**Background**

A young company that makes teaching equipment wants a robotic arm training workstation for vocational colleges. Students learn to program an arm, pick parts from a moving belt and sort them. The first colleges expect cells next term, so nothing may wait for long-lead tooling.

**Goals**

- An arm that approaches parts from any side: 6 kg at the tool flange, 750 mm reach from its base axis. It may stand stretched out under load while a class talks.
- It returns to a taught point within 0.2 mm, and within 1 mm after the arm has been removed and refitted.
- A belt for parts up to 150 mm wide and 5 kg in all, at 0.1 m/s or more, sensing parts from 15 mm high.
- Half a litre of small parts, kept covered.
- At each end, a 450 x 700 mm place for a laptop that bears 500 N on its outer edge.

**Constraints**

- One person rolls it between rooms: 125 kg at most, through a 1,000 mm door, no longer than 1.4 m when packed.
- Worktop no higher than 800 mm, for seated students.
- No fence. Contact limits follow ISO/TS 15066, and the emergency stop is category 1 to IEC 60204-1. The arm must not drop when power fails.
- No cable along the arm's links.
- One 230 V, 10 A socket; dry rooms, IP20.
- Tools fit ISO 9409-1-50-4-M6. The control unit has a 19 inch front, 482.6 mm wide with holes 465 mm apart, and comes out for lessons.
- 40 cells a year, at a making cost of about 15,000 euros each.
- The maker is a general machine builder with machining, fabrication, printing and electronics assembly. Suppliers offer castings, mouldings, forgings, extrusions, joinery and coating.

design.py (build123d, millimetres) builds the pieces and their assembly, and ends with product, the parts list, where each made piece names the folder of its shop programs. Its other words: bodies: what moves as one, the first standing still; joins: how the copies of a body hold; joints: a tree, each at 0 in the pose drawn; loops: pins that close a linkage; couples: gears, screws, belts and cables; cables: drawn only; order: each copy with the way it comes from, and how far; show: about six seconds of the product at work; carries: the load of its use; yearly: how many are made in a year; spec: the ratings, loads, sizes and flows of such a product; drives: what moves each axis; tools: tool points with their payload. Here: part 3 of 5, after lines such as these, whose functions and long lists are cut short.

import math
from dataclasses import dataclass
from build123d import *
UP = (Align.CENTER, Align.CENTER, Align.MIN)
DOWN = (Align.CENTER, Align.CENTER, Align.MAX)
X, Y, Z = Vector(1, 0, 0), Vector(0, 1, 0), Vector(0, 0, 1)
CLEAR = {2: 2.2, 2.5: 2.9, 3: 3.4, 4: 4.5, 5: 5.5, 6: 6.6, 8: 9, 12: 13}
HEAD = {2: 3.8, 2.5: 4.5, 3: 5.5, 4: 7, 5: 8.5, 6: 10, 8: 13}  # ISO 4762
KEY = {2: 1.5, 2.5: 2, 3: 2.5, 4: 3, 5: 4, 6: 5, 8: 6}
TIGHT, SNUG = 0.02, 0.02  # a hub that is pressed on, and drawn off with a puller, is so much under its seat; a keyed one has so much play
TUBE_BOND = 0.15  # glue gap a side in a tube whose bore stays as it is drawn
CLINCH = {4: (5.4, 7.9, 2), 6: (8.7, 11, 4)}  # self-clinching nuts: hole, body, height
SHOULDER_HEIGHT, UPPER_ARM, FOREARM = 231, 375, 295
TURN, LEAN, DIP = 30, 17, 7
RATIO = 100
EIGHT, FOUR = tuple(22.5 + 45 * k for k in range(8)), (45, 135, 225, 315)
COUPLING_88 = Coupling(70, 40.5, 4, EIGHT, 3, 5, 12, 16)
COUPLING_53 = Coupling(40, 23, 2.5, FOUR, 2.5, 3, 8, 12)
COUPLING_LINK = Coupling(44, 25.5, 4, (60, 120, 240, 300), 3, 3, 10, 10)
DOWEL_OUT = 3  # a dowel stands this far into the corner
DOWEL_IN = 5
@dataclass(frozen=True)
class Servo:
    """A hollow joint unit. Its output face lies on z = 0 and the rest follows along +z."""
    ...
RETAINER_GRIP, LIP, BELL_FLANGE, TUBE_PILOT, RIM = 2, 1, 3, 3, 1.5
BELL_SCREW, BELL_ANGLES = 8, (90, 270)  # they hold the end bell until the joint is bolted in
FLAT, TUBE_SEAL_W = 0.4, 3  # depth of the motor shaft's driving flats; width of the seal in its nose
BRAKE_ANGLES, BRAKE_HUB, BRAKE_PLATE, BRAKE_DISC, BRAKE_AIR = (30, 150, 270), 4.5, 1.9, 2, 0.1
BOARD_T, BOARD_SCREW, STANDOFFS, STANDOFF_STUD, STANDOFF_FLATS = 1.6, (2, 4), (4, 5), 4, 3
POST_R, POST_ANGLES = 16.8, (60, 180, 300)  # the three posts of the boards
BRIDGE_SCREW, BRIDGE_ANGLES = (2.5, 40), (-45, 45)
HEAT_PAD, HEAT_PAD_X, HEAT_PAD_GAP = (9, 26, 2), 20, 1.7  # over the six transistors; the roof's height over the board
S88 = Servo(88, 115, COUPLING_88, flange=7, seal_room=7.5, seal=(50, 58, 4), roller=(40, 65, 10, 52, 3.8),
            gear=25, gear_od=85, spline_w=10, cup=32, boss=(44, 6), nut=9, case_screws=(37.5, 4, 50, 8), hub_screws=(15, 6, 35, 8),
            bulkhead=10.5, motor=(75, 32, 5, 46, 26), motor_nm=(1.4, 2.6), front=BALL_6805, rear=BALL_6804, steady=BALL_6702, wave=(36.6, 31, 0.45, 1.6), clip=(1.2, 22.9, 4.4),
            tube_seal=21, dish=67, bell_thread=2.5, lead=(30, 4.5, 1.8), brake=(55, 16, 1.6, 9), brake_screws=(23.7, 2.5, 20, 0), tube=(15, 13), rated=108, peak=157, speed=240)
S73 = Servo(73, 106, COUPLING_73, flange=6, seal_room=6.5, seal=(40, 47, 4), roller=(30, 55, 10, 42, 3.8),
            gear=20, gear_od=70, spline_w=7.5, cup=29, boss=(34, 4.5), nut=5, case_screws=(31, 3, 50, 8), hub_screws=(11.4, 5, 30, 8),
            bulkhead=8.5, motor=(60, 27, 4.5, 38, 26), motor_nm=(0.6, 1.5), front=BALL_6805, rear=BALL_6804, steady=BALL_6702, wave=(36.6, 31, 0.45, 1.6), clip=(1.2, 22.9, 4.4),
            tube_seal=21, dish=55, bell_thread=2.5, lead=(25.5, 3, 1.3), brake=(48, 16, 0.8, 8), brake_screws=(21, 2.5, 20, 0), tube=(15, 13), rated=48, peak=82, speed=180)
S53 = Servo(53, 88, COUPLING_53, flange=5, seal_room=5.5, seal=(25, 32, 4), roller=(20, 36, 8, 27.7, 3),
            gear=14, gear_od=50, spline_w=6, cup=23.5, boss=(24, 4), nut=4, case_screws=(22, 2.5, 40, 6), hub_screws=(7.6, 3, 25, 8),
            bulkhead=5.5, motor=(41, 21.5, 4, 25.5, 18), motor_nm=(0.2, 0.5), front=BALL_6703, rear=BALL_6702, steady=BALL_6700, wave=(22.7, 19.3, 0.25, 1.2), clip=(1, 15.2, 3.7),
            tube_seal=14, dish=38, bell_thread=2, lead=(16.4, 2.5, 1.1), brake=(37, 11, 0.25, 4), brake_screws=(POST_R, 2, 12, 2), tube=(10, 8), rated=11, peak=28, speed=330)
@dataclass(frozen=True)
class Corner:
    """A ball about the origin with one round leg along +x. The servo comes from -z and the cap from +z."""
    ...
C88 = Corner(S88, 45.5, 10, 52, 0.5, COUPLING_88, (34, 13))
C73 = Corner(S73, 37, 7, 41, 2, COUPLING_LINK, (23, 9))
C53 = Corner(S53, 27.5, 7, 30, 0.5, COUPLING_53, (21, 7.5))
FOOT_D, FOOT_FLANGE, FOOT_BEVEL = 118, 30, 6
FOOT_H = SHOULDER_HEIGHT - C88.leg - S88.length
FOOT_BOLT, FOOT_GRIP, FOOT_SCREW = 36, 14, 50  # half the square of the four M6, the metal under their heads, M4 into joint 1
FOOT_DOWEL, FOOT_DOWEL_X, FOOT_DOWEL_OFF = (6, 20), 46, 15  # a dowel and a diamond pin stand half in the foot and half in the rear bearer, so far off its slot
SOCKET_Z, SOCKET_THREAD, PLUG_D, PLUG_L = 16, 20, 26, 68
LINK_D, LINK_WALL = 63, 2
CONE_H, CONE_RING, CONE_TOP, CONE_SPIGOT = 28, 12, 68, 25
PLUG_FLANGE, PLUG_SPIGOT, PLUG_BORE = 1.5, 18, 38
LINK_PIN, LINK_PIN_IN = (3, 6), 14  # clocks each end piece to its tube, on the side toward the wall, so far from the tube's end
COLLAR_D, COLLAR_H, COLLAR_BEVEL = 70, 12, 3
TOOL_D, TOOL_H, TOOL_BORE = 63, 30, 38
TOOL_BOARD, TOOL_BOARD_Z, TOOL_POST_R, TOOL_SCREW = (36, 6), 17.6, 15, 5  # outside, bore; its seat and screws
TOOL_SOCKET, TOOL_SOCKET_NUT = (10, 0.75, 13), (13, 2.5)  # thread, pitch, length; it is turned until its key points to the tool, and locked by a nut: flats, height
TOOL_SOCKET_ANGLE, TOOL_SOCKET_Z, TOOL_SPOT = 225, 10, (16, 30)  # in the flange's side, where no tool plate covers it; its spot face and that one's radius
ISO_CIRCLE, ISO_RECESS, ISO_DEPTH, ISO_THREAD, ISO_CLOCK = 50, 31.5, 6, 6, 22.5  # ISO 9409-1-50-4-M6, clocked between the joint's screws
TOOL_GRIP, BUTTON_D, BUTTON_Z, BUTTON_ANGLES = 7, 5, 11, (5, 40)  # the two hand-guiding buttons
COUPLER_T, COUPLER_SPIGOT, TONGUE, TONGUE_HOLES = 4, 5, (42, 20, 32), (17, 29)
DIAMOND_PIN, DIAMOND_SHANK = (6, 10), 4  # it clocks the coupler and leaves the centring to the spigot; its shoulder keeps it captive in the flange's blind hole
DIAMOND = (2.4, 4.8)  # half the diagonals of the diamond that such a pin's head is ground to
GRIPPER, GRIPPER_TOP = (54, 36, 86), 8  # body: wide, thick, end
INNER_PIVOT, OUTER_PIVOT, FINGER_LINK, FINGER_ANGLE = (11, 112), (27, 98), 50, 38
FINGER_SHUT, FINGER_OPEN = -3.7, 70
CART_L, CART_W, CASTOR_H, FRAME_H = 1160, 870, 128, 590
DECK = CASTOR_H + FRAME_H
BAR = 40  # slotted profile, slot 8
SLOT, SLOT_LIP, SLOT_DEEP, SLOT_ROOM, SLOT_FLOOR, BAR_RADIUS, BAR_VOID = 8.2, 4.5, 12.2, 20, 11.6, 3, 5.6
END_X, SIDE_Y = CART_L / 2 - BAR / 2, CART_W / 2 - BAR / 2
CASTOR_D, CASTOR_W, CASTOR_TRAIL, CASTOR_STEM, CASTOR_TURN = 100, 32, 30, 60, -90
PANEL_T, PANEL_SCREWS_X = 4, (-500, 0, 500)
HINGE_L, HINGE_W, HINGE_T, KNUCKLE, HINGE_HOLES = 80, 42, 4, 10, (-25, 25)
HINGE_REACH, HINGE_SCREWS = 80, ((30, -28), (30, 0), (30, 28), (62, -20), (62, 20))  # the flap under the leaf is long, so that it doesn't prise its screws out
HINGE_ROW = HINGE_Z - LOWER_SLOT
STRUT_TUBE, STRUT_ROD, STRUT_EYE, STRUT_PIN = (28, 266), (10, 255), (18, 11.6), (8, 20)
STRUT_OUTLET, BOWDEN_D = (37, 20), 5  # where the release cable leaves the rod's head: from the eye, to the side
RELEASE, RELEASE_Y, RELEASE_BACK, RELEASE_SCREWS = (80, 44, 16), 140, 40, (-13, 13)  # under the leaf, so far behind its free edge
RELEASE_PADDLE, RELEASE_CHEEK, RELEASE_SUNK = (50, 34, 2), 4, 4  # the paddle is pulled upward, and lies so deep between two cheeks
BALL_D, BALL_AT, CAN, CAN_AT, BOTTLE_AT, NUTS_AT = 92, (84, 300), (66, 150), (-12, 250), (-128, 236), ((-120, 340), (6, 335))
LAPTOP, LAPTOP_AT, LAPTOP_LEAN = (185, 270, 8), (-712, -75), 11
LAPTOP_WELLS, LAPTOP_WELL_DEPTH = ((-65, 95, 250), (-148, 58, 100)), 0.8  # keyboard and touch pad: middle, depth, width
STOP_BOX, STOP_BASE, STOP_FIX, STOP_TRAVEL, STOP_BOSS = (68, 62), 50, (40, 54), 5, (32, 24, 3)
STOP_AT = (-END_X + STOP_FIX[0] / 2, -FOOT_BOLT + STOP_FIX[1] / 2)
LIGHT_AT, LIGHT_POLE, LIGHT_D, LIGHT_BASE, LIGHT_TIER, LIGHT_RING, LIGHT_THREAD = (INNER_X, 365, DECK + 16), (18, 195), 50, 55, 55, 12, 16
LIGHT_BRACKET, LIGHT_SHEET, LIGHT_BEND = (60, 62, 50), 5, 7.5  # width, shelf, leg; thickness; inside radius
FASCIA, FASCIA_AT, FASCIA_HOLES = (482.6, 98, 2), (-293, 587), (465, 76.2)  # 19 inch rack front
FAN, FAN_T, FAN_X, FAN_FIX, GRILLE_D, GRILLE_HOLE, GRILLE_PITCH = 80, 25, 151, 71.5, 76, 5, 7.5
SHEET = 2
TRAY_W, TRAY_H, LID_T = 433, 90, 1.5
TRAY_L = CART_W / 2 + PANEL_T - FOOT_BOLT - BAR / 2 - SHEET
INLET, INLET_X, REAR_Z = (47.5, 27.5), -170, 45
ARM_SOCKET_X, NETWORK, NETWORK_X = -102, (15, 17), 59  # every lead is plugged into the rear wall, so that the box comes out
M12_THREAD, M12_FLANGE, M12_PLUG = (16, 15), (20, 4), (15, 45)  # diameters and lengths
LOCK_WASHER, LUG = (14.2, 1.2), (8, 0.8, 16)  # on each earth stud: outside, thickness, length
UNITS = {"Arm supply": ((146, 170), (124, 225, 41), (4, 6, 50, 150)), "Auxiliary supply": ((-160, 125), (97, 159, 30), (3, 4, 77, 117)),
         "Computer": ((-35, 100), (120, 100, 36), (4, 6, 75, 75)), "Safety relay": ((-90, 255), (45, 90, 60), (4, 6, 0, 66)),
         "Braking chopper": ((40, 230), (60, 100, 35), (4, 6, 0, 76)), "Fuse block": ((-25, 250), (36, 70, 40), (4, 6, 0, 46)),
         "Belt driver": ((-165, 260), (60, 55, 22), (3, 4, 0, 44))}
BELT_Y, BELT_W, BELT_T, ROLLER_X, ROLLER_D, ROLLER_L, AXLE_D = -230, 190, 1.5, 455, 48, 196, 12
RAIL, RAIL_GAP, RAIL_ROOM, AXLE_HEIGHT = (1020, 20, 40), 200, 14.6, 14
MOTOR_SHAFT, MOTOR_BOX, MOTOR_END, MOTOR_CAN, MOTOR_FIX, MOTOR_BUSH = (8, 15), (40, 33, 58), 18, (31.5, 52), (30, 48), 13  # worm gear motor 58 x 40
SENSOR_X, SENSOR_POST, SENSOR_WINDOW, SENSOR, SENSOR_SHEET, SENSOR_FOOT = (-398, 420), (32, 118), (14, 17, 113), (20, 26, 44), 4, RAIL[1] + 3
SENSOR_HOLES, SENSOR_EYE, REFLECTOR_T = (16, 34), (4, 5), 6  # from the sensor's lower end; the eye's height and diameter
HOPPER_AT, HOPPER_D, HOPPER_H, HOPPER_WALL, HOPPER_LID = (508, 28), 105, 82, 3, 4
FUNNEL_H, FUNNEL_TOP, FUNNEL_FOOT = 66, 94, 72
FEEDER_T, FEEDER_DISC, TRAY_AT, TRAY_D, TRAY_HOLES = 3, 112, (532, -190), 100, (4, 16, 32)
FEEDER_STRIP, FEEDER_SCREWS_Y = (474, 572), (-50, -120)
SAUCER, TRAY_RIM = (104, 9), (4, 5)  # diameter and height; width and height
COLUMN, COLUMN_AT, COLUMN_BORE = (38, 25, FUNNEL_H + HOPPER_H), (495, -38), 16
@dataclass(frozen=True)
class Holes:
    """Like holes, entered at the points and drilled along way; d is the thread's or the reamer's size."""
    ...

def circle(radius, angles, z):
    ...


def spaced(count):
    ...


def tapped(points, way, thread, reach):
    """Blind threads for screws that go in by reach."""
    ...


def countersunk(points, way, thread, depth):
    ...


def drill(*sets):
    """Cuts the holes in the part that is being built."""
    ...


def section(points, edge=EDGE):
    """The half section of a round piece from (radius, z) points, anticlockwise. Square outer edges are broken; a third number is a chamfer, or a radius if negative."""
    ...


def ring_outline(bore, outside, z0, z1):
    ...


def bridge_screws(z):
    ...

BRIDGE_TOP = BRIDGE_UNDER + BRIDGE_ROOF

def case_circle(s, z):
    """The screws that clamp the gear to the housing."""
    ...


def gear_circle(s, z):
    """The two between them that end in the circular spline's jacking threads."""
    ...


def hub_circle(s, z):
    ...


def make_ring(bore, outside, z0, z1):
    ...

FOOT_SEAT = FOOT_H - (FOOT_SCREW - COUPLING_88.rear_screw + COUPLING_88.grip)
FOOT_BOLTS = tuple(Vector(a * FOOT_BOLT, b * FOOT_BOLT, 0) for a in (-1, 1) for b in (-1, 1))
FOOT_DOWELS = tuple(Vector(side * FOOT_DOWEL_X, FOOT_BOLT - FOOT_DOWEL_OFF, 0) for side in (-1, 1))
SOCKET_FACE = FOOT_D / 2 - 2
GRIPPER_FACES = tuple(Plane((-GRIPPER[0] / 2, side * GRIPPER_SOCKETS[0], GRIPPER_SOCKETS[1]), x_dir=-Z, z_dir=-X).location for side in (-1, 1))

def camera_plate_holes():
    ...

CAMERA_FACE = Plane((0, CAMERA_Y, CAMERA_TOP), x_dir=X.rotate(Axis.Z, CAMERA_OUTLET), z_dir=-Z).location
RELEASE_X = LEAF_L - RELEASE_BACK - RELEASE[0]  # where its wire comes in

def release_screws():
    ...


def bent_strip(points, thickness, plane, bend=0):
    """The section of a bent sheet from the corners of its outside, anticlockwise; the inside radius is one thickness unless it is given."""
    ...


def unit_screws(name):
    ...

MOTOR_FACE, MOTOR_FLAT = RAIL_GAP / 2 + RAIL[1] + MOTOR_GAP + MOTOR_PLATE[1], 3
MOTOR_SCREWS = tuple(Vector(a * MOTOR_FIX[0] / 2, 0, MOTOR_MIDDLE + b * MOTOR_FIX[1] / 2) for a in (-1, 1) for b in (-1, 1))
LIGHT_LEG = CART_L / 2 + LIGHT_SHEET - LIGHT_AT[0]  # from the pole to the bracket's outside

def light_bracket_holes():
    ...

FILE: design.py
def make_light_bracket():
    """The pole stands on the origin."""
    width, shelf, leg = LIGHT_BRACKET
    with BuildPart() as bracket:
        extrude(bent_strip([(LIGHT_LEG, -leg), (LIGHT_LEG, 0), (LIGHT_LEG - shelf, 0)], LIGHT_SHEET, Plane.XZ, LIGHT_BEND), amount=width / 2, both=True)
        Hole(LIGHT_THREAD / 2 + 0.25)
        drill(*light_bracket_holes())
    return bracket.part


COLUMN_SCREWS = (-11, 11)


def tray_points():
    return [Vector(TRAY_AT) + p for radius, count in zip(TRAY_HOLES[1:], (6, 12)) for p in circle(radius, spaced(count), 0)]


def feeder_plate_outline():
    with BuildSketch() as outline:
        with Locations(HOPPER_AT):
            Circle(FEEDER_DISC / 2)
        with Locations(TRAY_AT):
            Circle(TRAY_D / 2)
        with Locations((FEEDER_STRIP[1], TRAY_AT[1])):
            RectangleRounded(0.8 * TRAY_D, -TRAY_AT[1], 5, align=(Align.MAX, Align.MIN))
        with Locations((FEEDER_STRIP[0], COLUMN_AT[1] - COLUMN[1])):
            RectangleRounded(FEEDER_STRIP[1] - FEEDER_STRIP[0], HOPPER_AT[1] - COLUMN_AT[1], 5, align=Align.MIN)
        with Locations(*tray_points()):
            Circle(TRAY_HOLES[0] / 2, mode=Mode.SUBTRACT)
        with Locations(*[(END_X, y) for y in FEEDER_SCREWS_Y]):
            Circle(CLEAR[5] / 2, mode=Mode.SUBTRACT)
    return outline.sketch


def feeder_plate_holes():
    return [countersunk((Vector(HOPPER_AT), *(Vector(COLUMN_AT) + X * x for x in COLUMN_SCREWS)), Z, 4, FEEDER_T)]


def make_feeder_plate():
    with BuildPart() as plate:
        extrude(feeder_plate_outline(), amount=FEEDER_T)
        drill(*feeder_plate_holes())
    return plate.part


FUNNEL_SPIGOT, FUNNEL_FLOOR = 6, 45  # the floor lies high enough for the fingers to reach a part on it


def funnel_outline():
    spigot, top = HOPPER_D / 2 - HOPPER_WALL - TUBE_BOND, FUNNEL_H + FUNNEL_SPIGOT
    return [(0, 0), (FUNNEL_FOOT / 2, 0), (FUNNEL_TOP / 2, FUNNEL_H - 2), (HOPPER_D / 2, FUNNEL_H - 2), (HOPPER_D / 2, FUNNEL_H), (spigot, FUNNEL_H), (spigot, top),
            (FUNNEL_TOP / 2 - 2, top), (FUNNEL_TOP / 2 - 7, FUNNEL_FLOOR), (0, FUNNEL_FLOOR)]


def funnel_holes():
    return [tapped((Vector(0, 0, 0),), Z, 4, 10 - FEEDER_T)]


def make_funnel():
    with BuildPart() as funnel:
        revolve(section(funnel_outline()), Axis.Z)
        drill(*funnel_holes())
    return funnel.part


def saucer_outline():
    (d, high), bore = SAUCER, FUNNEL_FOOT / 2 + 0.4
    return [(bore, 0), (d / 2 - high, 0), (d / 2, high - 2), (d / 2, high), (d / 2 - 2, high), (d / 2 - high - 1, 2), (bore, 2)]


def make_saucer():
    with BuildPart() as saucer:
        revolve(section(saucer_outline()), Axis.Z)
    return saucer.part


def tray_rim_outline():
    return ring_outline(TRAY_D - 2 * TRAY_RIM[0], TRAY_D, 0, TRAY_RIM[1])


def make_tray_rim():
    with BuildPart() as rim:
        revolve(section(tray_rim_outline()), Axis.Z)
    return rim.part


def hopper_outline():
    return ring_outline(HOPPER_D - 2 * HOPPER_WALL, HOPPER_D, 0, HOPPER_H - HOPPER_LID)


def make_hopper():
    with BuildPart() as hopper:
        revolve(section(hopper_outline()), Axis.Z)
    return hopper.part


def hopper_lid_outline():
    spigot = HOPPER_D / 2 - HOPPER_WALL - 0.3
    return [(0, -HOPPER_LID), (spigot, -HOPPER_LID, 1), (spigot, 0), (HOPPER_D / 2, 0), (HOPPER_D / 2, HOPPER_LID, 1), (0, HOPPER_LID)]


def make_hopper_lid():
    with BuildPart() as lid:
        revolve(section(hopper_lid_outline()), Axis.Z)
    return lid.part


def column_holes():
    return [tapped(tuple(Vector(x, 0, 0) for x in COLUMN_SCREWS), Z, 4, 10 - FEEDER_T), Holes((Vector(0, 0, COLUMN[2]),), -Z, COLUMN_BORE, 60, through=False)]


def make_feeder_column():
    with BuildPart() as column:
        Box(*COLUMN, align=UP)
        drill(*column_holes())
    return column.part


# ================================================================ bought pieces of the cart, and props
def make_screw(kind, d, length):
    """ISO 4762 (cap), ISO 7380 (button), ISO 10642 (countersunk) or a wood screw; the shank points to -z from the face that bears."""
    r, tip = d / 2, 0.12 * d
    shank = [(0, -length), (r - tip, -length), (r, tip - length)]
    head, high, key = {"cap": (HEAD[d], d, KEY[d]), "button": (1.9 * d if d <= 5 else 1.75 * d, 0.55 * d, 0.6 * d), "countersunk": (2.24 * d, 0, 0.6 * d), "wood": (2 * d, 0, 0.5 * d)}[kind]
    outline = {"cap": shank + [(r, 0), (head / 2, 0), (head / 2, high, 0.08 * d), (0, high)],
               "button": shank + [(r, 0), (head / 2, 0), (head / 2, 0.15 * high), (0.42 * head, 0.58 * high), (0.24 * head, high), (0, high)],
               "countersunk": shank + [(r, r - head / 2), (head / 2, 0), (0, 0)],
               "wood": [(0, -length), (0.15, -length), (r, 1.2 * d - length), (r, -r), (head / 2, 0), (0, 0)]}[kind]
    with BuildPart() as screw:
        revolve(section(outline, 0), Axis.Z)
        with BuildSketch(Plane.XY.offset(high)):
            RegularPolygon(key / 2, 6, major_radius=False)
        extrude(amount=-0.4 * d, mode=Mode.SUBTRACT)
    return screw.part


def make_hexagon_bolt(d, length, flats, high):
    with BuildPart() as bolt:
        with BuildSketch():
            RegularPolygon(flats / 2, 6, major_radius=False)
        extrude(amount=high)
        Cylinder(d / 2, length, align=DOWN)
        chamfer(bolt.edges().sort_by(Axis.Z)[0], 0.12 * d)
    return bolt.part


def make_pin(d, length):
    with BuildPart() as pin:
        revolve(section([(0, 0), (d / 2, 0), (d / 2, length), (0, length)]), Axis.Z)
    return pin.part


def make_diamond_pin(d, length, shank_d, shank):
    """Its head stands on z = 0 with the lands toward y, and its shank is pressed in."""
    head, (across, along) = length - shank, DIAMOND
    with BuildPart() as pin:
        revolve(section([(0, 0), ((d - SNUG) / 2, 0, 0.5), ((d - SNUG) / 2, head), (shank_d / 2, head), (shank_d / 2, length), (0, length)]), Axis.Z)
        with BuildSketch():
            Circle(d)
            Polygon((across, 0), (0, along), (-across, 0), (0, -along), align=None, mode=Mode.SUBTRACT)
        extrude(amount=head, mode=Mode.SUBTRACT)
    return pin.part


def make_set_screw(d, length):
    with BuildPart() as screw:
        Cylinder(d / 2, length, align=DOWN)
        with BuildSketch():
            RegularPolygon(d / 4, 6, major_radius=False)
        extrude(amount=-2.5, mode=Mode.SUBTRACT)
    return screw.part


def make_nut(d, flats, high):
    with BuildPart() as nut:
        with BuildSketch():
            RegularPolygon(flats / 2, 6, major_radius=False)
            Circle(d / 2, mode=Mode.SUBTRACT)
        extrude(amount=high)
    return nut.part


def make_lock_nut(d, flats, hexagon, high):
    with BuildPart() as nut:
        add(make_nut(d, flats, hexagon))
        revolve(section([(d / 2, hexagon), (0.47 * flats, hexagon), (0.4 * flats, high), (d / 2, high)], 0), Axis.Z)
    return nut.part


def make_clinch_nut(d):
    hole, body, high = CLINCH[d]
    with BuildPart() as nut:
        revolve(section([(d / 2, -0.9), (hole / 2, -0.9), (hole / 2, 0), (body / 2, 0), (body / 2, high), (d / 2, high)], 0), Axis.Z)
    return nut.part


def make_slot_nut(thread):
    """Its shoulders bear under the slot's lips on z = 0, and the slot runs along x."""
    side = [(3.9, 1.2), (3.9, 0), (6.75, 0), (6.75, -4), (4.35, -6.4)]
    with BuildPart() as nut:
        with BuildSketch(Plane.YZ.offset(-8)):
            Polygon(*[(-y, z) for y, z in side], *side[::-1], align=None)
        extrude(amount=22)
        Hole(thread / 2)
    return nut.part


CASTOR_AXLE = Vector(CASTOR_TRAIL, 0, CASTOR_D / 2 - CASTOR_H)
CASTOR_HEAD, CASTOR_CUP, CASTOR_SHEET, CASTOR_HUB = 50, 5, 2.5, 36
CASTOR_TAB, CASTOR_CHEEK, CASTOR_RIVETS = (46, 56), (28, 36), (6, 1.2, 38, 22)  # from the axle: the tip of the brake's release tab, and its cheeks' lower corner; rivet heads, their place and spacing


def make_castor_head():
    under = -CASTOR_CUP - CASTOR_SHEET - 0.1
    with BuildPart() as head:
        revolve(section([(0, under - 2), (8.5, under - 2), (8.5, under), (6, under), (6, -CASTOR_CUP), (CASTOR_HEAD / 2, -CASTOR_CUP), (CASTOR_HEAD / 2, 0, -2.5), (6, 0), (6, CASTOR_STEM, 1), (0, CASTOR_STEM)]), Axis.Z)
    return head.part


def make_castor_fork():
    top, axle, wide = -CASTOR_CUP, (CASTOR_AXLE.X, CASTOR_AXLE.Z), CASTOR_HUB + 2 * CASTOR_SHEET
    with BuildPart() as fork:
        with BuildSketch(Plane.XY.offset(top)):
            Circle(CASTOR_HEAD / 2)
            Rectangle(CASTOR_HEAD * 0.7, wide)
            Circle(6.05, mode=Mode.SUBTRACT)
        extrude(amount=-CASTOR_SHEET)
        for side in (-1, 1):
            with BuildSketch(Plane.XZ.offset(side * (wide - CASTOR_SHEET) / 2)):
                with Locations((0, top - CASTOR_SHEET / 2)):
                    Rectangle(CASTOR_HEAD * 0.7, CASTOR_SHEET)
                with Locations(axle):
                    Circle(10.4)
                make_hull()
                with Locations(axle):
                    Polygon((-10, CASTOR_CHEEK[1]), CASTOR_CHEEK, CASTOR_TAB, (-10, CASTOR_TAB[1]), align=None)
            extrude(amount=CASTOR_SHEET / 2, both=True)
        with BuildSketch(Plane.XZ):  # the brake pedal lies over the wheel
            with Locations(axle):
                Circle(CASTOR_D / 2 + 4.5)
                Circle(CASTOR_D / 2 + 2, mode=Mode.SUBTRACT)
                with Locations((0, CASTOR_D / 2)):
                    Rectangle(54, 30, mode=Mode.INTERSECT)
            with Locations((axle[0] + 62, axle[1] + 43.5)):
                Rectangle(37, 3, align=(Align.MAX, Align.MIN))
            with Locations(Vector(axle) + Vector(CASTOR_TAB)):
                Rectangle(CASTOR_TAB[0], CASTOR_SHEET, align=Align.MAX)
        extrude(amount=CASTOR_HUB / 2, both=True)
        with Locations(CASTOR_AXLE + Vector(CASTOR_RIVETS[2], 0, CASTOR_TAB[1])):
            with GridLocations(0, CASTOR_RIVETS[3], 1, 2):
                Cylinder(CASTOR_RIVETS[0] / 2, CASTOR_RIVETS[1], align=UP)
        with Locations(Location(CASTOR_AXLE, (90, 0, 0))):
            Cylinder(6.8, wide + 6.4)
            Cylinder(6.8, CASTOR_HUB, mode=Mode.SUBTRACT)
            Cylinder(4, CASTOR_HUB)
    return fork.part


def make_castor_wheel():
    side = [(CASTOR_D / 2, CASTOR_W / 2, -6), (37, CASTOR_W / 2), (37, 8), (9, 8), (9, CASTOR_HUB / 2 - 0.1), (4.05, CASTOR_HUB / 2 - 0.1)]
    with BuildPart() as wheel:
        revolve(section([(r, -z, *rest) for r, z, *rest in side[::-1]] + side, 0), Axis.Z)
    return wheel.part


def make_hinge_half(fixed):
    """The pin lies along y. The fixed half hangs down the end rail, and the other lies under the leaf."""
    r, middle = KNUCKLE / 2, HINGE_L / 2
    with BuildPart() as half:
        with BuildSketch(Plane.XZ):
            Circle(r)
            with Locations((-r, -HINGE_W) if fixed else (0, r - HINGE_T)):
                Rectangle(*((HINGE_T, HINGE_W) if fixed else (HINGE_REACH, HINGE_T)), align=Align.MIN)
        extrude(amount=HINGE_L / 2, both=True)
        if fixed:
            Box(KNUCKLE + 1, middle + 0.1, KNUCKLE + 1, mode=Mode.SUBTRACT)
            Cylinder(r / 2, HINGE_L, rotation=(90, 0, 0))
            drill(countersunk(tuple(Vector(HINGE_T - r, y, -HINGE_ROW) for y in HINGE_HOLES), -X, 5, HINGE_T))
        else:
            with GridLocations(0, HINGE_L, 1, 2):
                Box(KNUCKLE + 1, middle, KNUCKLE + 1, mode=Mode.SUBTRACT)
            Cylinder(r / 2 + 0.03, HINGE_L, rotation=(90, 0, 0), mode=Mode.SUBTRACT)
            drill(Holes(tuple(Vector(x, y, r - HINGE_T) for x, y in HINGE_SCREWS), Z, CLEAR[4], HINGE_T, sink=8))
    return half.part


def make_strut_half(tube):
    """The eye lies at the origin with its hole along y, and the gas spring runs along +z."""
    with BuildPart() as half:
        Cylinder(STRUT_EYE[0] / 2, STRUT_EYE[1], rotation=(90, 0, 0))
        if tube:
            revolve(section([(0, 0), (5, 0), (5, 28), (STRUT_TUBE[0] / 2, 28, 3), (STRUT_TUBE[0] / 2, STRUT_TUBE[1], 2), (STRUT_ROD[0] / 2 + 0.03, STRUT_TUBE[1]), (STRUT_ROD[0] / 2 + 0.03, 70), (0, 70)]), Axis.Z)
        else:
            Cylinder(STRUT_ROD[0] / 2, STRUT_ROD[1], align=UP)
            with Locations((0, 0, STRUT_OUTLET[0])):  # release head, and the outlet of its cable
                Box(18, STRUT_EYE[1], 22)
                Cylinder(BOWDEN_D / 2 + 1.5, STRUT_OUTLET[1], align=UP, rotation=(90, 0, 0))
        Cylinder(STRUT_PIN[0] / 2 + 0.05, 2 * STRUT_EYE[1], rotation=(90, 0, 0), mode=Mode.SUBTRACT)
    return half.part


def make_release_paddle():
    """The fingers of the hand that carries the leaf's edge pull the paddle up; a body or a knee meets only the cheeks."""
    (long, wide, high), (reach, _, _) = RELEASE, RELEASE_PADDLE
    from_root = (Align.MIN, Align.CENTER, Align.MIN)
    with BuildPart() as release:
        with Locations((RELEASE_X, RELEASE_Y, -high)):
            Box(long, wide, high, align=from_root)
            with Locations((long - reach, 0, 0)):
                Box(reach, wide - 2 * RELEASE_CHEEK, high - RELEASE_PADDLE[2], align=from_root, mode=Mode.SUBTRACT)
            with Locations((long - reach - RELEASE_SUNK, 0, RELEASE_SUNK)):
                Box(*RELEASE_PADDLE, align=from_root)
        drill(Holes(tuple(p - Z * high for p in release_screws()), Z, CLEAR[4], high, sink=8))
    return release.part


def make_shoulder_screw():
    r, long = STRUT_PIN[0] / 2, STRUT_PIN[1]
    with BuildPart() as screw:
        revolve(section([(0, -11), (3, -11), (3, 0), (r, 0, 0), (r, long), (6.5, long), (6.5, long + 5.5), (0, long + 5.5)]), Axis.Z)
        with BuildSketch(Plane.XY.offset(long + 5.5)):
            RegularPolygon(2, 6, major_radius=False)
        extrude(amount=-3, mode=Mode.SUBTRACT)
    return screw.part

def make_belt():
    with BuildPart() as belt:
        with BuildSketch(Plane.XZ):
            SlotCenterToCenter(2 * ROLLER_X, ROLLER_D + 2 * BELT_T)
            SlotCenterToCenter(2 * ROLLER_X, ROLLER_D, mode=Mode.SUBTRACT)
        extrude(amount=BELT_W / 2, both=True)
    return belt.part


def make_gear_motor():
    """Its face lies on y = 0, the shaft points to -y, and the motor hangs down."""
    wide, thick, high = MOTOR_BOX
    with BuildPart() as motor:
        with Locations((0, 0, MOTOR_END)):
            Box(wide, thick, high, align=(Align.CENTER, Align.MIN, Align.MAX))
        fillet(motor.edges().filter_by(Axis.Y), 3)
        with Locations((0, thick / 2, MOTOR_END - high)):
            Cylinder(MOTOR_CAN[0] / 2, MOTOR_CAN[1], align=DOWN)
        Cylinder(MOTOR_BUSH / 2, 2, rotation=(90, 0, 0))
        drill(Holes((Vector(0, -1, 0),), Y, MOTOR_SHAFT[0] + 0.06, 21), Holes(MOTOR_SCREWS, Y, 4, 6))
    return motor.part


def make_gear_motor_shaft():
    with BuildPart() as shaft:
        with BuildSketch(Plane.XZ.offset(-20)):
            Circle(MOTOR_SHAFT[0] / 2)
        extrude(amount=20 + MOTOR_SHAFT[1])
        with Locations((MOTOR_FLAT, -3, 0)):
            Box(2, MOTOR_SHAFT[1], MOTOR_SHAFT[0], align=(Align.MIN, Align.MAX, Align.CENTER), mode=Mode.SUBTRACT)
    return shaft.part


def make_sensor():
    with BuildPart() as sensor:
        Box(*SENSOR, align=(Align.CENTER, Align.MIN, Align.MIN))
        fillet(sensor.edges().filter_by(Axis.Y), 2)
        drill(Holes(tuple(Vector(0, 0, z) for z in SENSOR_HOLES), Y, 3, REFLECTOR_T), Holes((Vector(0, 0, SENSOR_EYE[0]),), Y, SENSOR_EYE[1], 1))
    return sensor.part


def make_reflector():
    with BuildPart() as reflector:
        Box(SENSOR[0], REFLECTOR_T, SENSOR[2], align=(Align.CENTER, Align.MIN, Align.MIN))
        fillet(reflector.edges().filter_by(Axis.Y), 2)
        drill(Holes(tuple(Vector(0, 0, z) for z in SENSOR_HOLES), Y, 3, REFLECTOR_T))
    return reflector.part


STOP_FLOOR, STOP_WAY, STOP_COLLAR = 4, Vector(22, 9, 0), 12


def make_stop_base():
    with BuildPart() as base:
        with BuildSketch():
            RectangleRounded(STOP_BOX[0], STOP_BOX[0], 5)
        extrude(amount=STOP_BASE)
        with BuildSketch(Plane.XY.offset(STOP_FLOOR)):
            RectangleRounded(STOP_BOX[0] - 5, STOP_BOX[0] - 5, 2.5)
        extrude(amount=STOP_BASE, mode=Mode.SUBTRACT)
        with BuildSketch(Plane((STOP_BOX[0] / 2, 0, STOP_BASE / 2), z_dir=X)):  # the ring round its spare cable entry
            Circle(STOP_BOSS[0] / 2)
            Circle(STOP_BOSS[1] / 2, mode=Mode.SUBTRACT)
        extrude(amount=STOP_BOSS[2])
        with GridLocations(*STOP_FIX, 2, 2):
            Hole(CLEAR[4] / 2)
        with Locations(STOP_WAY):
            Hole(3)
    return base.part


def make_stop_lid():
    with BuildPart() as lid:
        with BuildSketch(Plane.XY.offset(STOP_BASE)):
            RectangleRounded(STOP_BOX[0], STOP_BOX[0], 5)
        extrude(amount=STOP_BOX[1] - STOP_BASE)
        fillet(lid.edges().group_by(Axis.Z)[-1], 2)
        with Locations((0, 0, STOP_BASE)):
            Box(54, 40, 24, align=DOWN)  # the two contact blocks
        with Locations((0, 0, STOP_BOX[1])):
            Cylinder(14, STOP_COLLAR, align=UP)
        drill(Holes((Vector(0, 0, STOP_BOX[1] + STOP_COLLAR),), -Z, 22.1, 20))
    return lid.part


def make_stop_button():
    low = STOP_BOX[1] + STOP_COLLAR + STOP_TRAVEL
    with BuildPart() as button:
        revolve(section([(0, low - 20), (11, low - 20), (11, low), (15, low), (15, low + 20), (18, low + 22), (18, low + 29, -3), (0, low + 29)]), Axis.Z)
    return button.part


LIGHT_LENSES = tuple(LIGHT_POLE[1] + LIGHT_BASE + k * (LIGHT_TIER + LIGHT_RING) for k in range(3))
LIGHT_BELOW, LIGHT_BORE = LIGHT_SHEET + 10, 10


def make_light_pole():
    r, high = LIGHT_POLE[0] / 2, LIGHT_POLE[1]
    with BuildPart() as pole:
        revolve(section([(LIGHT_BORE / 2, -LIGHT_BELOW), (LIGHT_THREAD / 2, -LIGHT_BELOW), (LIGHT_THREAD / 2, 0), (13.5, 0), (13.5, 16, 2), (r, 16), (r, high), (LIGHT_BORE / 2, high)]), Axis.Z)
    return pole.part


def make_light_body():
    r, low = LIGHT_D / 2, LIGHT_POLE[1]
    tiers = [p for z in LIGHT_LENSES for p in ((r, z), (r - 3, z), (r - 3, z + LIGHT_TIER), (r, z + LIGHT_TIER))]
    top = LIGHT_LENSES[-1] + LIGHT_TIER + LIGHT_RING
    with BuildPart() as body:
        revolve(section([(0, low), (r - 6, low), (r, low + 0.6 * LIGHT_BASE), *tiers, (r, top, -2), (0, top)], 0), Axis.Z)
    return body.part


def make_light_lens():
    return make_ring(LIGHT_D - 6, LIGHT_D, 0, LIGHT_TIER)


def make_unit(name):
    """A supply, computer, relay, driver or fuse block on the tray's floor, with vents in its top."""
    (x, y), (wide, long, high), (thread, *_) = UNITS[name]
    with BuildPart() as unit:
        with Locations((x, y, SHEET)):
            Box(wide, long, high, align=UP)
        with Locations((x, y - long / 2, SHEET + high)):
            with GridLocations(wide / 6, 0, 5, 1):
                Box(wide / 14, 0.7 * long, 1.5, align=(Align.CENTER, Align.MIN, Align.MAX), mode=Mode.SUBTRACT)
        drill(Holes(tuple(p + Z * SHEET for p in unit_screws(name)), Z, thread, 6))
    return unit.part


def make_fan():
    with BuildPart() as fan:
        with BuildSketch():
            RectangleRounded(FAN, FAN, 4)
            Circle(FAN / 2 - 2, mode=Mode.SUBTRACT)
            Circle(16)
            with PolarLocations(27, 7):
                Rectangle(24, 3, rotation=15)
            with GridLocations(FAN_FIX, FAN_FIX, 2, 2):
                Circle(2.2, mode=Mode.SUBTRACT)
        extrude(amount=-FAN_T)
    return fan.part


def make_weld_stud():
    with BuildPart() as stud:
        Cylinder(2, FAN_T + 10, align=DOWN)
    return stud.part


def panel_catches(wide):
    """The two barbs of a socket that snaps into the rear wall."""
    barb = [(wide / 2, -SHEET - 6), (wide / 2 + 0.5, -SHEET - 0.5), (wide / 2 + 0.5, -SHEET), (0, -SHEET)]
    with BuildSketch(Plane.XZ) as catches:
        Polygon(*barb, *[(-x, z) for x, z in barb[2::-1]], align=None)
    return catches.sketch


def make_inlet():
    with BuildPart() as inlet:
        Box(INLET[0] + 4, INLET[1] + 4, 2.5, align=UP)
        Box(*INLET, 24, align=DOWN)
        extrude(panel_catches(INLET[0]), amount=4, both=True)
        with Locations((-9, 0, 2.5)):
            Box(24.5, 16.5, 17, align=DOWN, mode=Mode.SUBTRACT)  # IEC 60320 C14
        with Locations((15, 0, 2.5)):
            Box(11, 19, 3, align=UP)
    return inlet.part


def make_earth_lug():
    outside, sheet, long = LUG
    with BuildPart() as lug:
        with BuildSketch():
            Circle(outside / 2)
            Rectangle(4, long, align=(Align.CENTER, Align.MAX))
            Circle(2.15, mode=Mode.SUBTRACT)
        extrude(amount=sheet)
        with Locations((0, -long, 2)):
            Cylinder(1.9, long / 2, align=UP, rotation=(-90, 0, 0))
    return lug.part


def make_network_socket():
    with BuildPart() as socket:
        Box(NETWORK[0] + 4, NETWORK[1] + 4, 2.5, align=UP)
        Box(*NETWORK, 26, align=DOWN)
        extrude(panel_catches(NETWORK[0]), amount=4, both=True)
        with Locations((0, 0, 2.5)):
            Box(11.9, 8.4, 14, align=DOWN, mode=Mode.SUBTRACT)  # RJ45, IEC 60603-7
    return socket.part


def make_m12_socket():
    (thread, long), (flange, high) = M12_THREAD, M12_FLANGE
    with BuildPart() as socket:
        revolve(section([(0, -long), (thread / 2, -long), (thread / 2, 0), (flange / 2, 0), (flange / 2, high), (6, high), (6, high - 9), (0, high - 9)]), Axis.Z)
    return socket.part


def make_m12_plug():
    (d, long), high = M12_PLUG, M12_FLANGE[1]
    with BuildPart() as plug:
        revolve(section([(0, high - 8), (6, high - 8), (6, high), (d / 2, high), (d / 2, high + 10), (d / 2 - 1, high + 10), (d / 2 - 1, long, 2.5), (0, long)]), Axis.Z)
    return plug.part


def make_laptop():
    deep, wide, thick = LAPTOP
    with BuildPart() as laptop:
        with BuildSketch():
            RectangleRounded(deep, wide, 8, align=(Align.MAX, Align.CENTER))
        extrude(amount=thick)
        with BuildSketch(Plane.XY.offset(thick)):
            for x, *sizes in LAPTOP_WELLS:
                with Locations((x, 0)):
                    RectangleRounded(*sizes, 3)
        extrude(amount=-LAPTOP_WELL_DEPTH, mode=Mode.SUBTRACT)
        with BuildSketch(Plane((-3, 0, 2), x_dir=Y, z_dir=X.rotate(Axis.Y, LAPTOP_LEAN))):
            RectangleRounded(wide, deep + 4, 8, align=(Align.CENTER, Align.MIN))
        extrude(amount=4)
    return laptop.part


def make_ball():
    with BuildPart() as ball:
        Sphere(BALL_D / 2)
    return ball.part


def make_can():
    r, high = CAN[0] / 2, CAN[1]
    with BuildPart() as can:
        revolve(section([(0, 0), (r - 5, 0), (r, 6), (r, high - 10), (r - 3, high - 3), (r - 3, high), (r - 5, high), (r - 5, high - 4), (0, high - 4)]), Axis.Z)
    return can.part


BOTTLE = (76, 190, 297)  # diameter, shoulder, neck


def make_bottle():
    r = BOTTLE[0] / 2
    with BuildPart() as bottle:
        revolve(section([(0, 0), (r, 0, -8), (r, BOTTLE[1], -80), (14, BOTTLE[2]), (0, BOTTLE[2])], 0), Axis.Z)
    return bottle.part


def make_bottle_cap():
    return make_pin(32, 18)


# ================================================================ where every copy stands, and the order in which it is put there
PLACES, BODIES, SCREWS = {}, {"frame": []}, {}
JOINS, JOINTS, LOOPS, COUPLES, DRIVES, CABLES = [], [], [], [], [], []
FLIP = Rot(180, 0, 0)
STANDARD = {"cap": "ISO4762 M", "button": "ISO7380 M", "countersunk": "ISO10642 M", "hexagon": "ISO4017 M", "wood": "WOOD "}


def frame(origin, x, z):
    return Plane(origin, x_dir=x, z_dir=z).location


def spot(at, point):
    return (at * Pos(point)).position


def heading(at, way):
    return spot(at, way) - at.position


def facing(at, points, way):
    return [at * Plane(p, z_dir=way).location for p in points]


def listed(vector):
    return [round(v, 4) for v in vector]


def place(piece, body, *places):
    first = len(PLACES.setdefault(piece, []))
    PLACES[piece] += places
    names = [f"{piece}-{first + k + 1}" for k in range(len(places))]
    BODIES.setdefault(body, []).extend(names)
    return names


def placed(piece, at):
    """The name of the copy that stands there."""
    return f"{piece}-{PLACES[piece].index(at) + 1}"


def copies(piece, shape):
    return [at * shape for at in PLACES[piece]]


def join(kind, copy, *others):
    JOINS.extend([other, copy, kind] for other in others)


def hinge(name, on, moves, at, axis=Z, **more):
    JOINTS.append({"name": name, "type": "hinge", "on": on, "moves": moves, "at": listed(at.position), "axis": listed(heading(at, axis)), **more})


def loop(first, second, at):
    LOOPS.append({"between": [first, second], "at": listed(at.position), "axis": listed(heading(at, Y))})


def cable(d, *stations, finish="black rubber"):
    """Each station is a body, a frame, and a point and a direction in that frame."""
    CABLES.append({"d": d, "finish": finish, "through": [[body, listed(spot(at, p)), listed(heading(at, Vector(way).normalized()))] for body, at, p, way in stations]})


class Bench:
    """What is put together in one place; way is the side that a piece comes from."""

    def __init__(self, name):
        self.name, self.steps = name, []

    def step(self, names, way=None, travel=0):
        self.steps.append({"put": names, **({"from": listed(way), "travel": travel} if travel else {})})
        return names

    def put(self, piece, body, at, way=None, travel=0):
        """One copy; way is given in its own frame."""
        return self.step(place(piece, body, at), way and heading(at, way), travel)[0]

    def many(self, piece, body, places, way=Z, travel=20):
        return self.step(place(piece, body, *places), heading(places[0], way), travel)

    def screws(self, kind, d, length, body, at, points, way=Z):
        piece = f"{kind.capitalize()} screw {'' if kind == 'wood' else 'M'}{d}x{length}"
        SCREWS[piece] = f"{STANDARD[kind]}{d}x{length}"
        return self.many(piece, body, facing(at, points, way), Z, length + 2)

    def slot_nuts(self, thread, points, normal, way, travel):
        """Slid in from the end of the bar, under the points of a slotted face."""
        return self.many(f"Slot nut M{thread}", "frame", [frame(Vector(p) - normal * SLOT_LIP, way, normal) for p in points], X, travel)

    def take(self, bench, way=None, travel=0):
        self.steps.append({"group": bench.name, "steps": bench.steps})
        self.step(["@" + bench.name], way, travel)


def press_dowel(bench, c, body, face, length=DOWEL_IN + DOWEL_OUT, depth=DOWEL_IN):
    """Into the threaded side of a coupling; z of a face runs from there toward the screws' heads."""
    return bench.put(f"Dowel {c.dowel}x{length}", body, face * Pos(-c.radius, 0, -depth), Z, length + 2)


def bolt(bench, c, length, body, face, grip=None):
    bench.screws("cap", c.thread, length, body, face, circle(c.radius, c.angles, grip or c.grip))


def ball_bearing(bench, ball, inner_body, outer_body, at, way, travel):
    return bench.step(place(f"Bearing {ball[0]} inner ring", inner_body, at) + place(f"Bearing {ball[0]} outer ring", outer_body, at), heading(at, way), travel)


# ---------------------------------------------------------------- joint units
@dataclass(frozen=True)
class Joint:
    """A servo between two faces: its rear is bolted to one link and its output to the other."""
    name: str
    servo: Servo
    rear: Location
    rear_body: str
    front: Location
    front_body: str

    case = property(lambda j: j.rear * Pos(0, 0, -j.servo.length))
    output = property(lambda j: j.front * FLIP)
    back = property(lambda j: heading(j.rear, Z))


def fit_brake(bench, j, shaft):
    """The brake's disc doesn't pass the encoder hub, so it goes on first. The hub is pressed on while the shaft's nose stands on the anvil."""
    s, at, fixed, spinning, steady = j.servo, j.case, j.rear_body, f"{j.name} rotor", Bench(f"{j.name} encoder hub")
    radius, thread, length, sunk = s.brake_screws
    bench.step(place(f"Brake disc {s.d}", spinning, at) + place(f"Brake {s.d}", fixed, at), j.back, 30)
    bench.screws("cap", thread, length, fixed, at, circle(radius, BRAKE_ANGLES, s.post_z - sunk))
    hub = steady.put(f"Encoder hub {s.scale_bore}", spinning, at * Pos(0, 0, s.hub_z))
    join("press", hub, ball_bearing(steady, s.steady, j.front_body, spinning, at * Pos(0, 0, s.steady_z), Z, 10)[1])
    bench.take(steady, j.back, 25)
    join("press", shaft, hub)
    return hub


def build_rotor(j):
    """The motor shaft with its bearings, the end bell and the brake; the rear bearing is clamped between shoulder and hub, and between lip and brake."""
    s, at, body, bench, end = j.servo, j.case, f"{j.name} rotor", Bench(f"{j.name} motor shaft"), Bench(f"{j.name} end bell")
    shaft = bench.put(f"Motor shaft {s.d}", body, at)
    rotor = bench.put(f"Rotor {s.d}", body, at, Z, s.length)
    front = ball_bearing(bench, s.front, body, j.rear_body, at * Pos(0, 0, s.front_ball_z), -Z, 30)
    seal = bench.put(f"Tube seal {s.tube[0]}", body, at * Pos(0, 0, s.nose_z + TUBE_SEAL_W) * FLIP, Z, 10)
    bell = end.put(f"End bell {s.d}", j.rear_body, at)
    join("glue", bell, end.put(f"Lead sleeve {s.d}", j.rear_body, at * Pos(s.lead[0], 0, s.bell_z), Z, 30))
    rear = ball_bearing(end, s.rear, body, j.rear_body, at * Pos(0, 0, s.bell_z), Z, 30)
    bench.take(end, j.back, 40)
    join("glue", shaft, rotor)
    join("press", shaft, front[0], rear[0], seal, bench.put(f"Brake hub {s.d}", body, at, Z, 30))
    return bench, shaft, rotor, fit_brake(bench, j, shaft)


def build_motor(j):
    """Stator and rotor go in from the rear, and the wave generator from the front."""
    s, at, fixed, spinning, bench = j.servo, j.case, j.rear_body, f"{j.name} rotor", Bench(f"{j.name} motor")
    housing = bench.put(f"Housing {s.d}", fixed, at)
    windings = place(f"End winding {s.d}", fixed, at * Pos(0, 0, s.stack_z) * FLIP, at * Pos(0, 0, s.stack_z + s.stack))
    stator = bench.step(place(f"Stator {s.d}", fixed, at) + windings, j.back, 60)[0]
    join("glue", housing, stator)
    rotor_bench, shaft, rotor, hub = build_rotor(j)
    bench.put(f"Wave washer {s.front[0]}", fixed, at * Pos(0, 0, s.washer_z), Z, s.length)
    join("press", housing, press_dowel(bench, s.coupling, fixed, j.rear, 10, DOWEL_IN + BELL_FLANGE))
    bench.take(rotor_bench, j.back, s.length)
    bench.screws("countersunk", s.bell_thread, BELL_SCREW, fixed, at, circle(s.coupling.radius, BELL_ANGLES, s.length))
    cam = bench.put(f"Wave generator {s.d}", spinning, at, -Z, 60)
    join("snap", shaft, bench.put(f"Circlip {s.nose_d}", spinning, at * Pos(0, 0, s.spline_z), -Z, 10))
    DRIVES.append({"joint": j.name, "by": [stator, rotor], "rated": s.rated, "peak": s.peak, "speed": s.speed, "brake": True})
    return bench, hub, cam


def fit_gear(bench, j):
    """Both splines are meshed in the open, while the flexspline is still round."""
    s, at, fixed, output, cup = j.servo, j.case, j.rear_body, j.front_body, Bench(f"{j.name} flexspline")
    bench.put(f"Gear case {s.d}", fixed, at)
    bench.step(place(f"Output bearing {s.d} outer ring", fixed, at) + place(f"Output bearing {s.d} inner ring", output, j.output), -j.back, 30)
    retainer = bench.put(f"Retainer {s.d}", fixed, at, -Z, 20)
    tube = cup.put(f"Cable tube {s.d}", output, j.output)
    join("press", tube, cup.put(f"Nut ring {s.d}", output, j.output, -Z, 20))
    flexspline = cup.put(f"Flexspline {s.d}", output, j.output, -Z, 50)
    bench.take(cup, j.back, 40)
    bench.put(f"Circular spline {s.d}", fixed, at, Z, s.length)
    bench.screws("cap", s.case_screws[1], s.gear_screw, fixed, at, gear_circle(s, s.case_head_z), -Z)
    join("press", retainer, bench.put(f"Lip seal {s.d}", fixed, at * Pos(0, 0, s.skirt_z), -Z, 15))
    return tube, flexspline


def fit_encoders_and_boards(bench, j, hub, tube):
    s, at, fixed, output, spinning = j.servo, j.case, j.rear_body, j.front_body, f"{j.name} rotor"
    join("glue", hub, bench.put(f"Rotor encoder ring {s.scale_bore}", spinning, at * Pos(0, 0, s.rotor_scale_z), Z, 10))
    bench.many(f"Standoff M2x{STANDOFFS[0]}", fixed, [at * Rot(0, 0, a) * Pos(POST_R, 0, s.post_z) for a in POST_ANGLES])
    bench.put("Encoder board", fixed, at * Pos(0, 0, s.encoder_z), Z, 10)
    bench.many(f"Standoff M2x{STANDOFFS[1]}", fixed, [at * Rot(0, 0, a) * Pos(POST_R, 0, s.encoder_z + BOARD_T) for a in POST_ANGLES])
    bench.put(f"Shim {s.tube[0]}", output, j.output * Pos(0, 0, s.tube_end), Z, 10)
    join("press", tube, bench.put(f"Output encoder ring {s.tube[0]}", output, j.output * Pos(0, 0, s.output_scale_z), Z, 10))
    bench.put(s.board.name, fixed, at * Pos(0, 0, s.driver_z), Z, 10)
    bench.screws("cap", *BOARD_SCREW, fixed, at, circle(POST_R, POST_ANGLES, s.top_z))
    if s is S88:
        bench.put("Heat pad", fixed, at * Pos(HEAT_PAD_X, 0, s.top_z), Z, 10)
        bench.put("Heat bridge", fixed, at, Z, 40)
        bench.screws("cap", *BRIDGE_SCREW, fixed, at, bridge_screws(BRIDGE_TOP))


def build_servo(j, on_parent, travel):
    """The gear stands output down. The motor is lowered over it with its brake lifted by a bench supply and its shaft turned by hand, so that the wave generator walks in last; then come output and boards."""
    s, at, fixed, output, spinning, bench = j.servo, j.case, j.rear_body, j.front_body, f"{j.name} rotor", Bench(f"{j.name} servo")
    tube, flexspline = fit_gear(bench, j)
    motor, hub, cam = build_motor(j)
    bench.take(motor, j.back, s.top_z)
    bench.screws("cap", *s.case_screws[1:3], fixed, at, case_circle(s, s.case_head_z), -Z)
    flange = bench.put(f"Output flange {s.d}", output, j.output, -Z, 30)
    if not s.wrist:
        join("glue", flange, bench.put(f"Tube bush {s.tube[1]}", output, j.output * Pos(0, 0, s.hub_seat_z) * FLIP, Z, 15))
    for first in (0, 1):  # tightened crosswise
        bench.screws("cap", *s.hub_screws[1:3], output, j.output, hub_circle(s, s.hub_seat_z)[first::2], -Z)
    join("press", flange, press_dowel(bench, s.coupling, output, j.front))
    fit_encoders_and_boards(bench, j, hub, tube)

    parent, child = (fixed, output) if on_parent else (output, fixed)
    hinge(j.name, parent, child, at, travel[0], range=travel[1])
    hinge(spinning, fixed, spinning, at, travel[0])
    COUPLES.append({"follows": spinning, "drive": j.name, "ratio": -RATIO if on_parent else RATIO, "between": [cam, flexspline], "unit": True})
    return bench


def grip_bus(bench, j):
    """Once the bus is threaded through the joint and plugged in, the slit grommet goes round it, and in the wrist a slit clamp at the output too."""
    s, board_at = j.servo, j.case * Pos(0, 0, j.servo.driver_z)
    join("snap", placed(s.board.name, board_at), bench.put(f"Grommet {s.board.bore}", j.rear_body, board_at, Z, 10))
    if s.wrist:
        join("press", placed(f"Output flange {s.d}", j.output), bench.put("Bus clamp", j.front_body, j.output * Pos(0, 0, s.hub_seat_z) * FLIP, Z, 15))


# ---------------------------------------------------------------- arm
OUT, SIDE = X.rotate(Axis.Z, TURN), Y.rotate(Axis.Z, TURN)
UPPER_WAY = Z.rotate(Axis((0, 0, 0), SIDE), LEAN)
FORE_WAY = -OUT.rotate(Axis((0, 0, 0), SIDE), -DIP)
ELBOW_BEND, ELBOW_RANGE, FULL_TURN = 90 + LEAN + DIP, 160, [-360, 360]


@dataclass(frozen=True)
class Bend:
    """A corner in its place."""
    corner: Corner
    body: str
    at: Location

    seat = property(lambda b: b.at * Pos(0, 0, -b.corner.seat))
    leg = property(lambda b: b.at * frame((b.corner.leg, 0, 0), -Z, -X))
    piece = property(lambda b: f"Corner {b.corner.servo.d}")

    def across(self, corner, body, leg):
        """The corner at the other end of this one's servo."""
        return Bend(corner, body, frame(spot(self.at, -Z * (2 * corner.seat + corner.servo.length)), leg, heading(self.at, -Z)))

    def along(self, distance, corner, cap, body=None):
        """The corner at the other end of this one's leg."""
        return Bend(corner, body or self.body, frame(spot(self.at, X * distance), heading(self.at, -X), cap))


FOOT = Pos(0, 0, DECK)
SOCKET = FOOT * frame((-SOCKET_FACE, 0, SOCKET_Z), Y, -X)
BASE_BEND = Bend(C88, "shoulder", frame((0, 0, DECK + SHOULDER_HEIGHT), -Z, SIDE))
SHOULDER_BEND = BASE_BEND.across(C88, "upper arm", UPPER_WAY)
ELBOW_BEND_1 = SHOULDER_BEND.along(UPPER_ARM, C73, -SIDE)
ELBOW_BEND_2 = ELBOW_BEND_1.across(C73, "forearm", FORE_WAY)
WRIST_BEND_1 = ELBOW_BEND_2.along(FOREARM, C73, SIDE)
WRIST_BEND_2 = WRIST_BEND_1.across(C73, "wrist 1", -OUT)
HAND_BEND = WRIST_BEND_2.along(C73.leg + COLLAR_H + S53.length + C53.leg, C53, Z, "wrist 2")
BENDS = (BASE_BEND, SHOULDER_BEND, ELBOW_BEND_1, ELBOW_BEND_2, WRIST_BEND_1, WRIST_BEND_2, HAND_BEND)
COLLAR = WRIST_BEND_2.leg * FLIP
TOOL = frame(spot(HAND_BEND.seat, -Z * S53.length), X, -Z)
HAND, TOOL_BOARD_AT = TOOL * Pos(0, 0, TOOL_H), TOOL * Pos(0, 0, TOOL_BOARD_Z) * FLIP
TOOL_SPOT_AT = TOOL * Rot(0, 0, TOOL_SOCKET_ANGLE) * frame((TOOL_SPOT[1], 0, TOOL_SOCKET_Z), Z, X)
TOOL_FACE = TOOL_SPOT_AT * Pos(0, 0, TOOL_SOCKET_NUT[1] + 0.5)
HAND_LEADS = ((TOOL_FACE, HAND * GRIPPER_FACES[0]), (HAND * CAMERA_FACE, HAND * GRIPPER_FACES[1]))

J1 = Joint("base", S88, FOOT * Pos(0, 0, FOOT_H) * FLIP, "frame", BASE_BEND.leg, "shoulder")
J2 = Joint("shoulder", S88, SHOULDER_BEND.seat, "upper arm", BASE_BEND.seat, "shoulder")
J3 = Joint("elbow", S73, ELBOW_BEND_1.seat, "upper arm", ELBOW_BEND_2.seat, "forearm")
J4 = Joint("wrist 1", S73, WRIST_BEND_2.seat, "wrist 1", WRIST_BEND_1.seat, "forearm")
J5 = Joint("wrist 2", S53, COLLAR * Pos(0, 0, COLLAR_H) * FLIP, "wrist 1", HAND_BEND.leg, "wrist 2")
J6 = Joint("tool roll", S53, HAND_BEND.seat, "wrist 2", TOOL * Rot(0, 0, ISO_CLOCK), "tool")


def bolt_corner(bench, bend):
    """Its leg's screws are turned through the open ball, before the servo goes in."""
    bench.put(bend.piece, bend.body, bend.at, -X, 10)
    bolt(bench, bend.corner.ring, bend.corner.ring.front_screw, bend.body, bend.leg)


def bolt_servo(bench, j, on_parent, travel):
    bench.take(build_servo(j, on_parent, travel), -j.back, 80)
    bolt(bench, j.servo.coupling, j.servo.coupling.rear_screw, j.rear_body, j.rear)


def bolt_link(bench, link, j, way):
    bench.take(link, way, 60)
    bolt(bench, j.servo.coupling, j.servo.coupling.front_screw, j.front_body, j.front)


def build_link(name, tube, first, end_piece, end_length, second, pin_side):
    """The ends are bonded and pinned in one go, so that the axes of its two corners are parallel."""
    bench, turn = Bench(name), Rot(0, 0, pin_side)
    tube = bench.put(tube, first.body, first.leg * FLIP * turn * Pos(0, 0, end_length))
    for bend, piece, length in ((first, end_piece, end_length), (second, "Link plug", PLUG_FLANGE)):
        end = bench.put(piece, bend.body, bend.leg * FLIP, -Z, 30)
        pin = bench.put("Dowel {}x{}".format(*LINK_PIN), bend.body, bend.leg * FLIP * turn * frame((LINK_D / 2 - 0.1, 0, length + LINK_PIN_IN), Z, -X), -Z, 10)
        join("glue", tube, end)
        join("press", end, pin, press_dowel(bench, bend.corner.ring, bend.body, bend.leg))
        bolt_corner(bench, bend)
    return bench


def build_wrist():
    """Joint 6's bus is threaded through the corner and joint 5, plugged in and clamped before corner and collar cover its ends; a loop of it stays under the cap."""
    bench, flange, c = Bench("wrist"), Bench("tool flange"), COUPLING_53
    bench.take(build_servo(J5, True, (-Z, FULL_TURN)))
    grip_bus(bench, J5)
    bolt_corner(bench, HAND_BEND)
    bolt_servo(bench, J6, True, (-Z, FULL_TURN))
    collar = bench.put("Wrist collar", "wrist 1", COLLAR, -Z, 20)
    bolt(bench, c, c.rear_screw, "wrist 1", J5.rear)
    join("press", collar, press_dowel(bench, COUPLING_LINK, "wrist 1", WRIST_BEND_2.leg))
    bolt_corner(bench, WRIST_BEND_2)
    bolt_servo(bench, J4, False, (Z, FULL_TURN))
    flange.put("Tool flange", "tool", TOOL)
    flange.put("Tool socket", "tool", TOOL_FACE, Z, 15)
    flange.put(f"Socket nut M{TOOL_SOCKET[0]}", "tool", TOOL_SPOT_AT, Z, 10)
    flange.put("Tool board", "tool", TOOL_BOARD_AT, Z, TOOL_H)
    flange.screws("cap", BOARD_SCREW[0], TOOL_SCREW, "tool", TOOL_BOARD_AT, circle(TOOL_POST_R, POST_ANGLES, BOARD_T))
    for angle in BUTTON_ANGLES:
        flange.put("Guide button", "tool", TOOL * Rot(0, 0, angle) * frame((TOOL_D / 2, 0, BUTTON_Z), Z, X), Z, 15)
    grip_bus(bench, J6)
    bench.take(flange, heading(TOOL, Z), 10)
    bolt(bench, c, c.rear_screw, "tool", J6.front, TOOL_GRIP)
    return bench


def build_arm():
    """The arm is built and wired on the bench. Joint 1's board lies open until the shoulder's bus is plugged into it, and only then the foot goes over it; its own lead is joined to the socket through the open foot."""
    bench, foot = Bench("arm"), Bench("foot")
    bench.take(build_servo(J1, True, (-Z, FULL_TURN)))
    bolt_corner(bench, BASE_BEND)
    upper = build_link("upper arm", "Upper arm tube", SHOULDER_BEND, "Shoulder cone", CONE_H, ELBOW_BEND_1, 0)
    bolt_servo(upper, J2, False, (Z, FULL_TURN))
    bolt_servo(upper, J3, True, (Z, [-ELBOW_RANGE - ELBOW_BEND, ELBOW_RANGE - ELBOW_BEND]))
    bolt_link(bench, upper, J2, -SIDE)
    for j in (J2, J1):
        grip_bus(bench, j)
    pins = zip(("Dowel 6x20", "Diamond pin 6x20"), FOOT_DOWELS)
    join("press", foot.put("Foot", "frame", FOOT), *[foot.put(name, "frame", FOOT * Pos(p - Z * FOOT_DOWEL[1] / 2), -Z, 15) for name, p in pins])
    foot.put("Base socket", "frame", SOCKET, Z, 20)
    bench.take(foot, -Z, 50)
    bolt(bench, COUPLING_88, FOOT_SCREW, "frame", J1.rear, FOOT_H - FOOT_SEAT)
    bolt_link(bench, build_link("forearm", "Forearm tube", ELBOW_BEND_2, "Link plug", PLUG_FLANGE, WRIST_BEND_1, 180), J3, SIDE)
    bolt_link(bench, build_wrist(), J4, -SIDE)
    for j in (J4, J3):
        grip_bus(bench, j)
    for bend in BENDS:
        join("snap", placed(bend.piece, bend.at), bench.put(f"Cap {bend.corner.servo.d}", bend.body, bend.at, Z, 50))
    return bench


def fit_arm(bench):
    """The two pins find its place again whenever it has been off."""
    bench.take(build_arm(), Z, 20)
    for side in (-1, 1):  # the screws come in from the side, under the arm
        screws = bench.screws("cap", 6, 25, "frame", FOOT * Pos(0, 0, FOOT_GRIP), [p for p in FOOT_BOLTS if p.X * side > 0])
        bench.steps[-1] = {"put": screws, "path": [listed(Z * FOOT_H), listed(X * side * FOOT_D)]}
    bench.put("Base plug", "frame", SOCKET, Z, 20)


def fit_hand(bench):
    coupler = Bench("coupler")
    join("press", coupler.put("Coupler", "tool", HAND), coupler.put("Diamond pin 6x10", "tool", HAND * Pos(ISO_CIRCLE / 2, 0, COUPLER_T - DIAMOND_PIN[1]), -Z, 12))
    bench.take(coupler, -Z, 15)
    bench.screws("button", ISO_THREAD, 12, "tool", HAND, circle(ISO_CIRCLE / 2, FOUR, COUPLER_T))
    parts = place("Gripper body", "tool", HAND) + place("Gripper head", "tool", HAND)
    for side, turn in (("right", 0), ("left", 180)):
        at = HAND * Rot(0, 0, turn)
        inner, outer = (at * Pos(x, 0, z) * Rot(0, FINGER_ANGLE, 0) for x, z in (INNER_PIVOT, OUTER_PIVOT))
        finger = inner * Pos(0, 0, FINGER_LINK) * Rot(0, -FINGER_ANGLE, 0)
        parts += place("Inner link", f"{side} inner link", inner) + place("Outer link", f"{side} outer link", outer) + place("Finger", f"{side} finger", finger)
        hinge(f"{side} grip", "tool", f"{side} inner link", inner, Y, range=[FINGER_SHUT - FINGER_ANGLE, FINGER_OPEN - FINGER_ANGLE])
        hinge(f"{side} outer link", "tool", f"{side} outer link", outer, Y)
        hinge(f"{side} finger", f"{side} inner link", f"{side} finger", finger, Y)
        loop(f"{side} finger", f"{side} outer link", outer * Pos(0, 0, FINGER_LINK))
    COUPLES.append({"follows": "left grip", "drive": "right grip", "ratio": 1, "between": ["Inner link-2", "Inner link-1"], "unit": True})
    # The gripper has no brake of its own: its lead screw locks itself
    DRIVES.append({"joint": "right grip", "by": ["Gripper head-1", "Inner link-1"], "rated": 4, "peak": 6, "speed": 90, "brake": True})
    bench.step(parts, -Z, TONGUE[2] + 5)
    for side in (-1, 1):
        bench.screws("countersunk", 4, 12, "tool", HAND, [(side * GRIPPER[0] / 2, 0, z) for z in TONGUE_HOLES], side * X)
    camera = Bench("camera")
    camera.put("Camera", "tool", HAND)
    camera.put("Camera plate", "tool", HAND, -Y, 10)
    camera.screws("countersunk", 4, 12, "tool", HAND, camera_plate_holes()[1].points, -Y)
    bench.take(camera, heading(HAND, Y), 10)
    bench.screws("countersunk", 3, 12, "tool", HAND, camera_plate_holes()[0].points, Y)
    for lead in HAND_LEADS:
        for at in lead:
            bench.put("Tool plug", "tool", at, Z, 10)


# ---------------------------------------------------------------- cart
WORLD, LOW_SLOT = Location(), CASTOR_H + BAR / 2
ENDS = ((1, "right", WORLD), (-1, "left", Rot(0, 0, 180)))
CORNERS = [(a * END_X, b * SIDE_Y) for a in (-1, 1) for b in (-1, 1)]
BOX = Pos(FASCIA_AT[0], -CART_W / 2 - PANEL_T, FASCIA_AT[1] - TRAY_H / 2)
FRONT = BOX * frame((0, 0, TRAY_H / 2), X, -Y)
REAR_WALL = BOX * frame((0, TRAY_L, REAR_Z), X, Y)
CONVEYOR = Pos(0, BELT_Y, DECK - RAIL[2])
STOP = Pos(*STOP_AT, DECK)
STOP_SCREWS = [STOP.position + Vector(k * STOP_FIX[0] / 2, -k * STOP_FIX[1] / 2) for k in (-1, 1)]
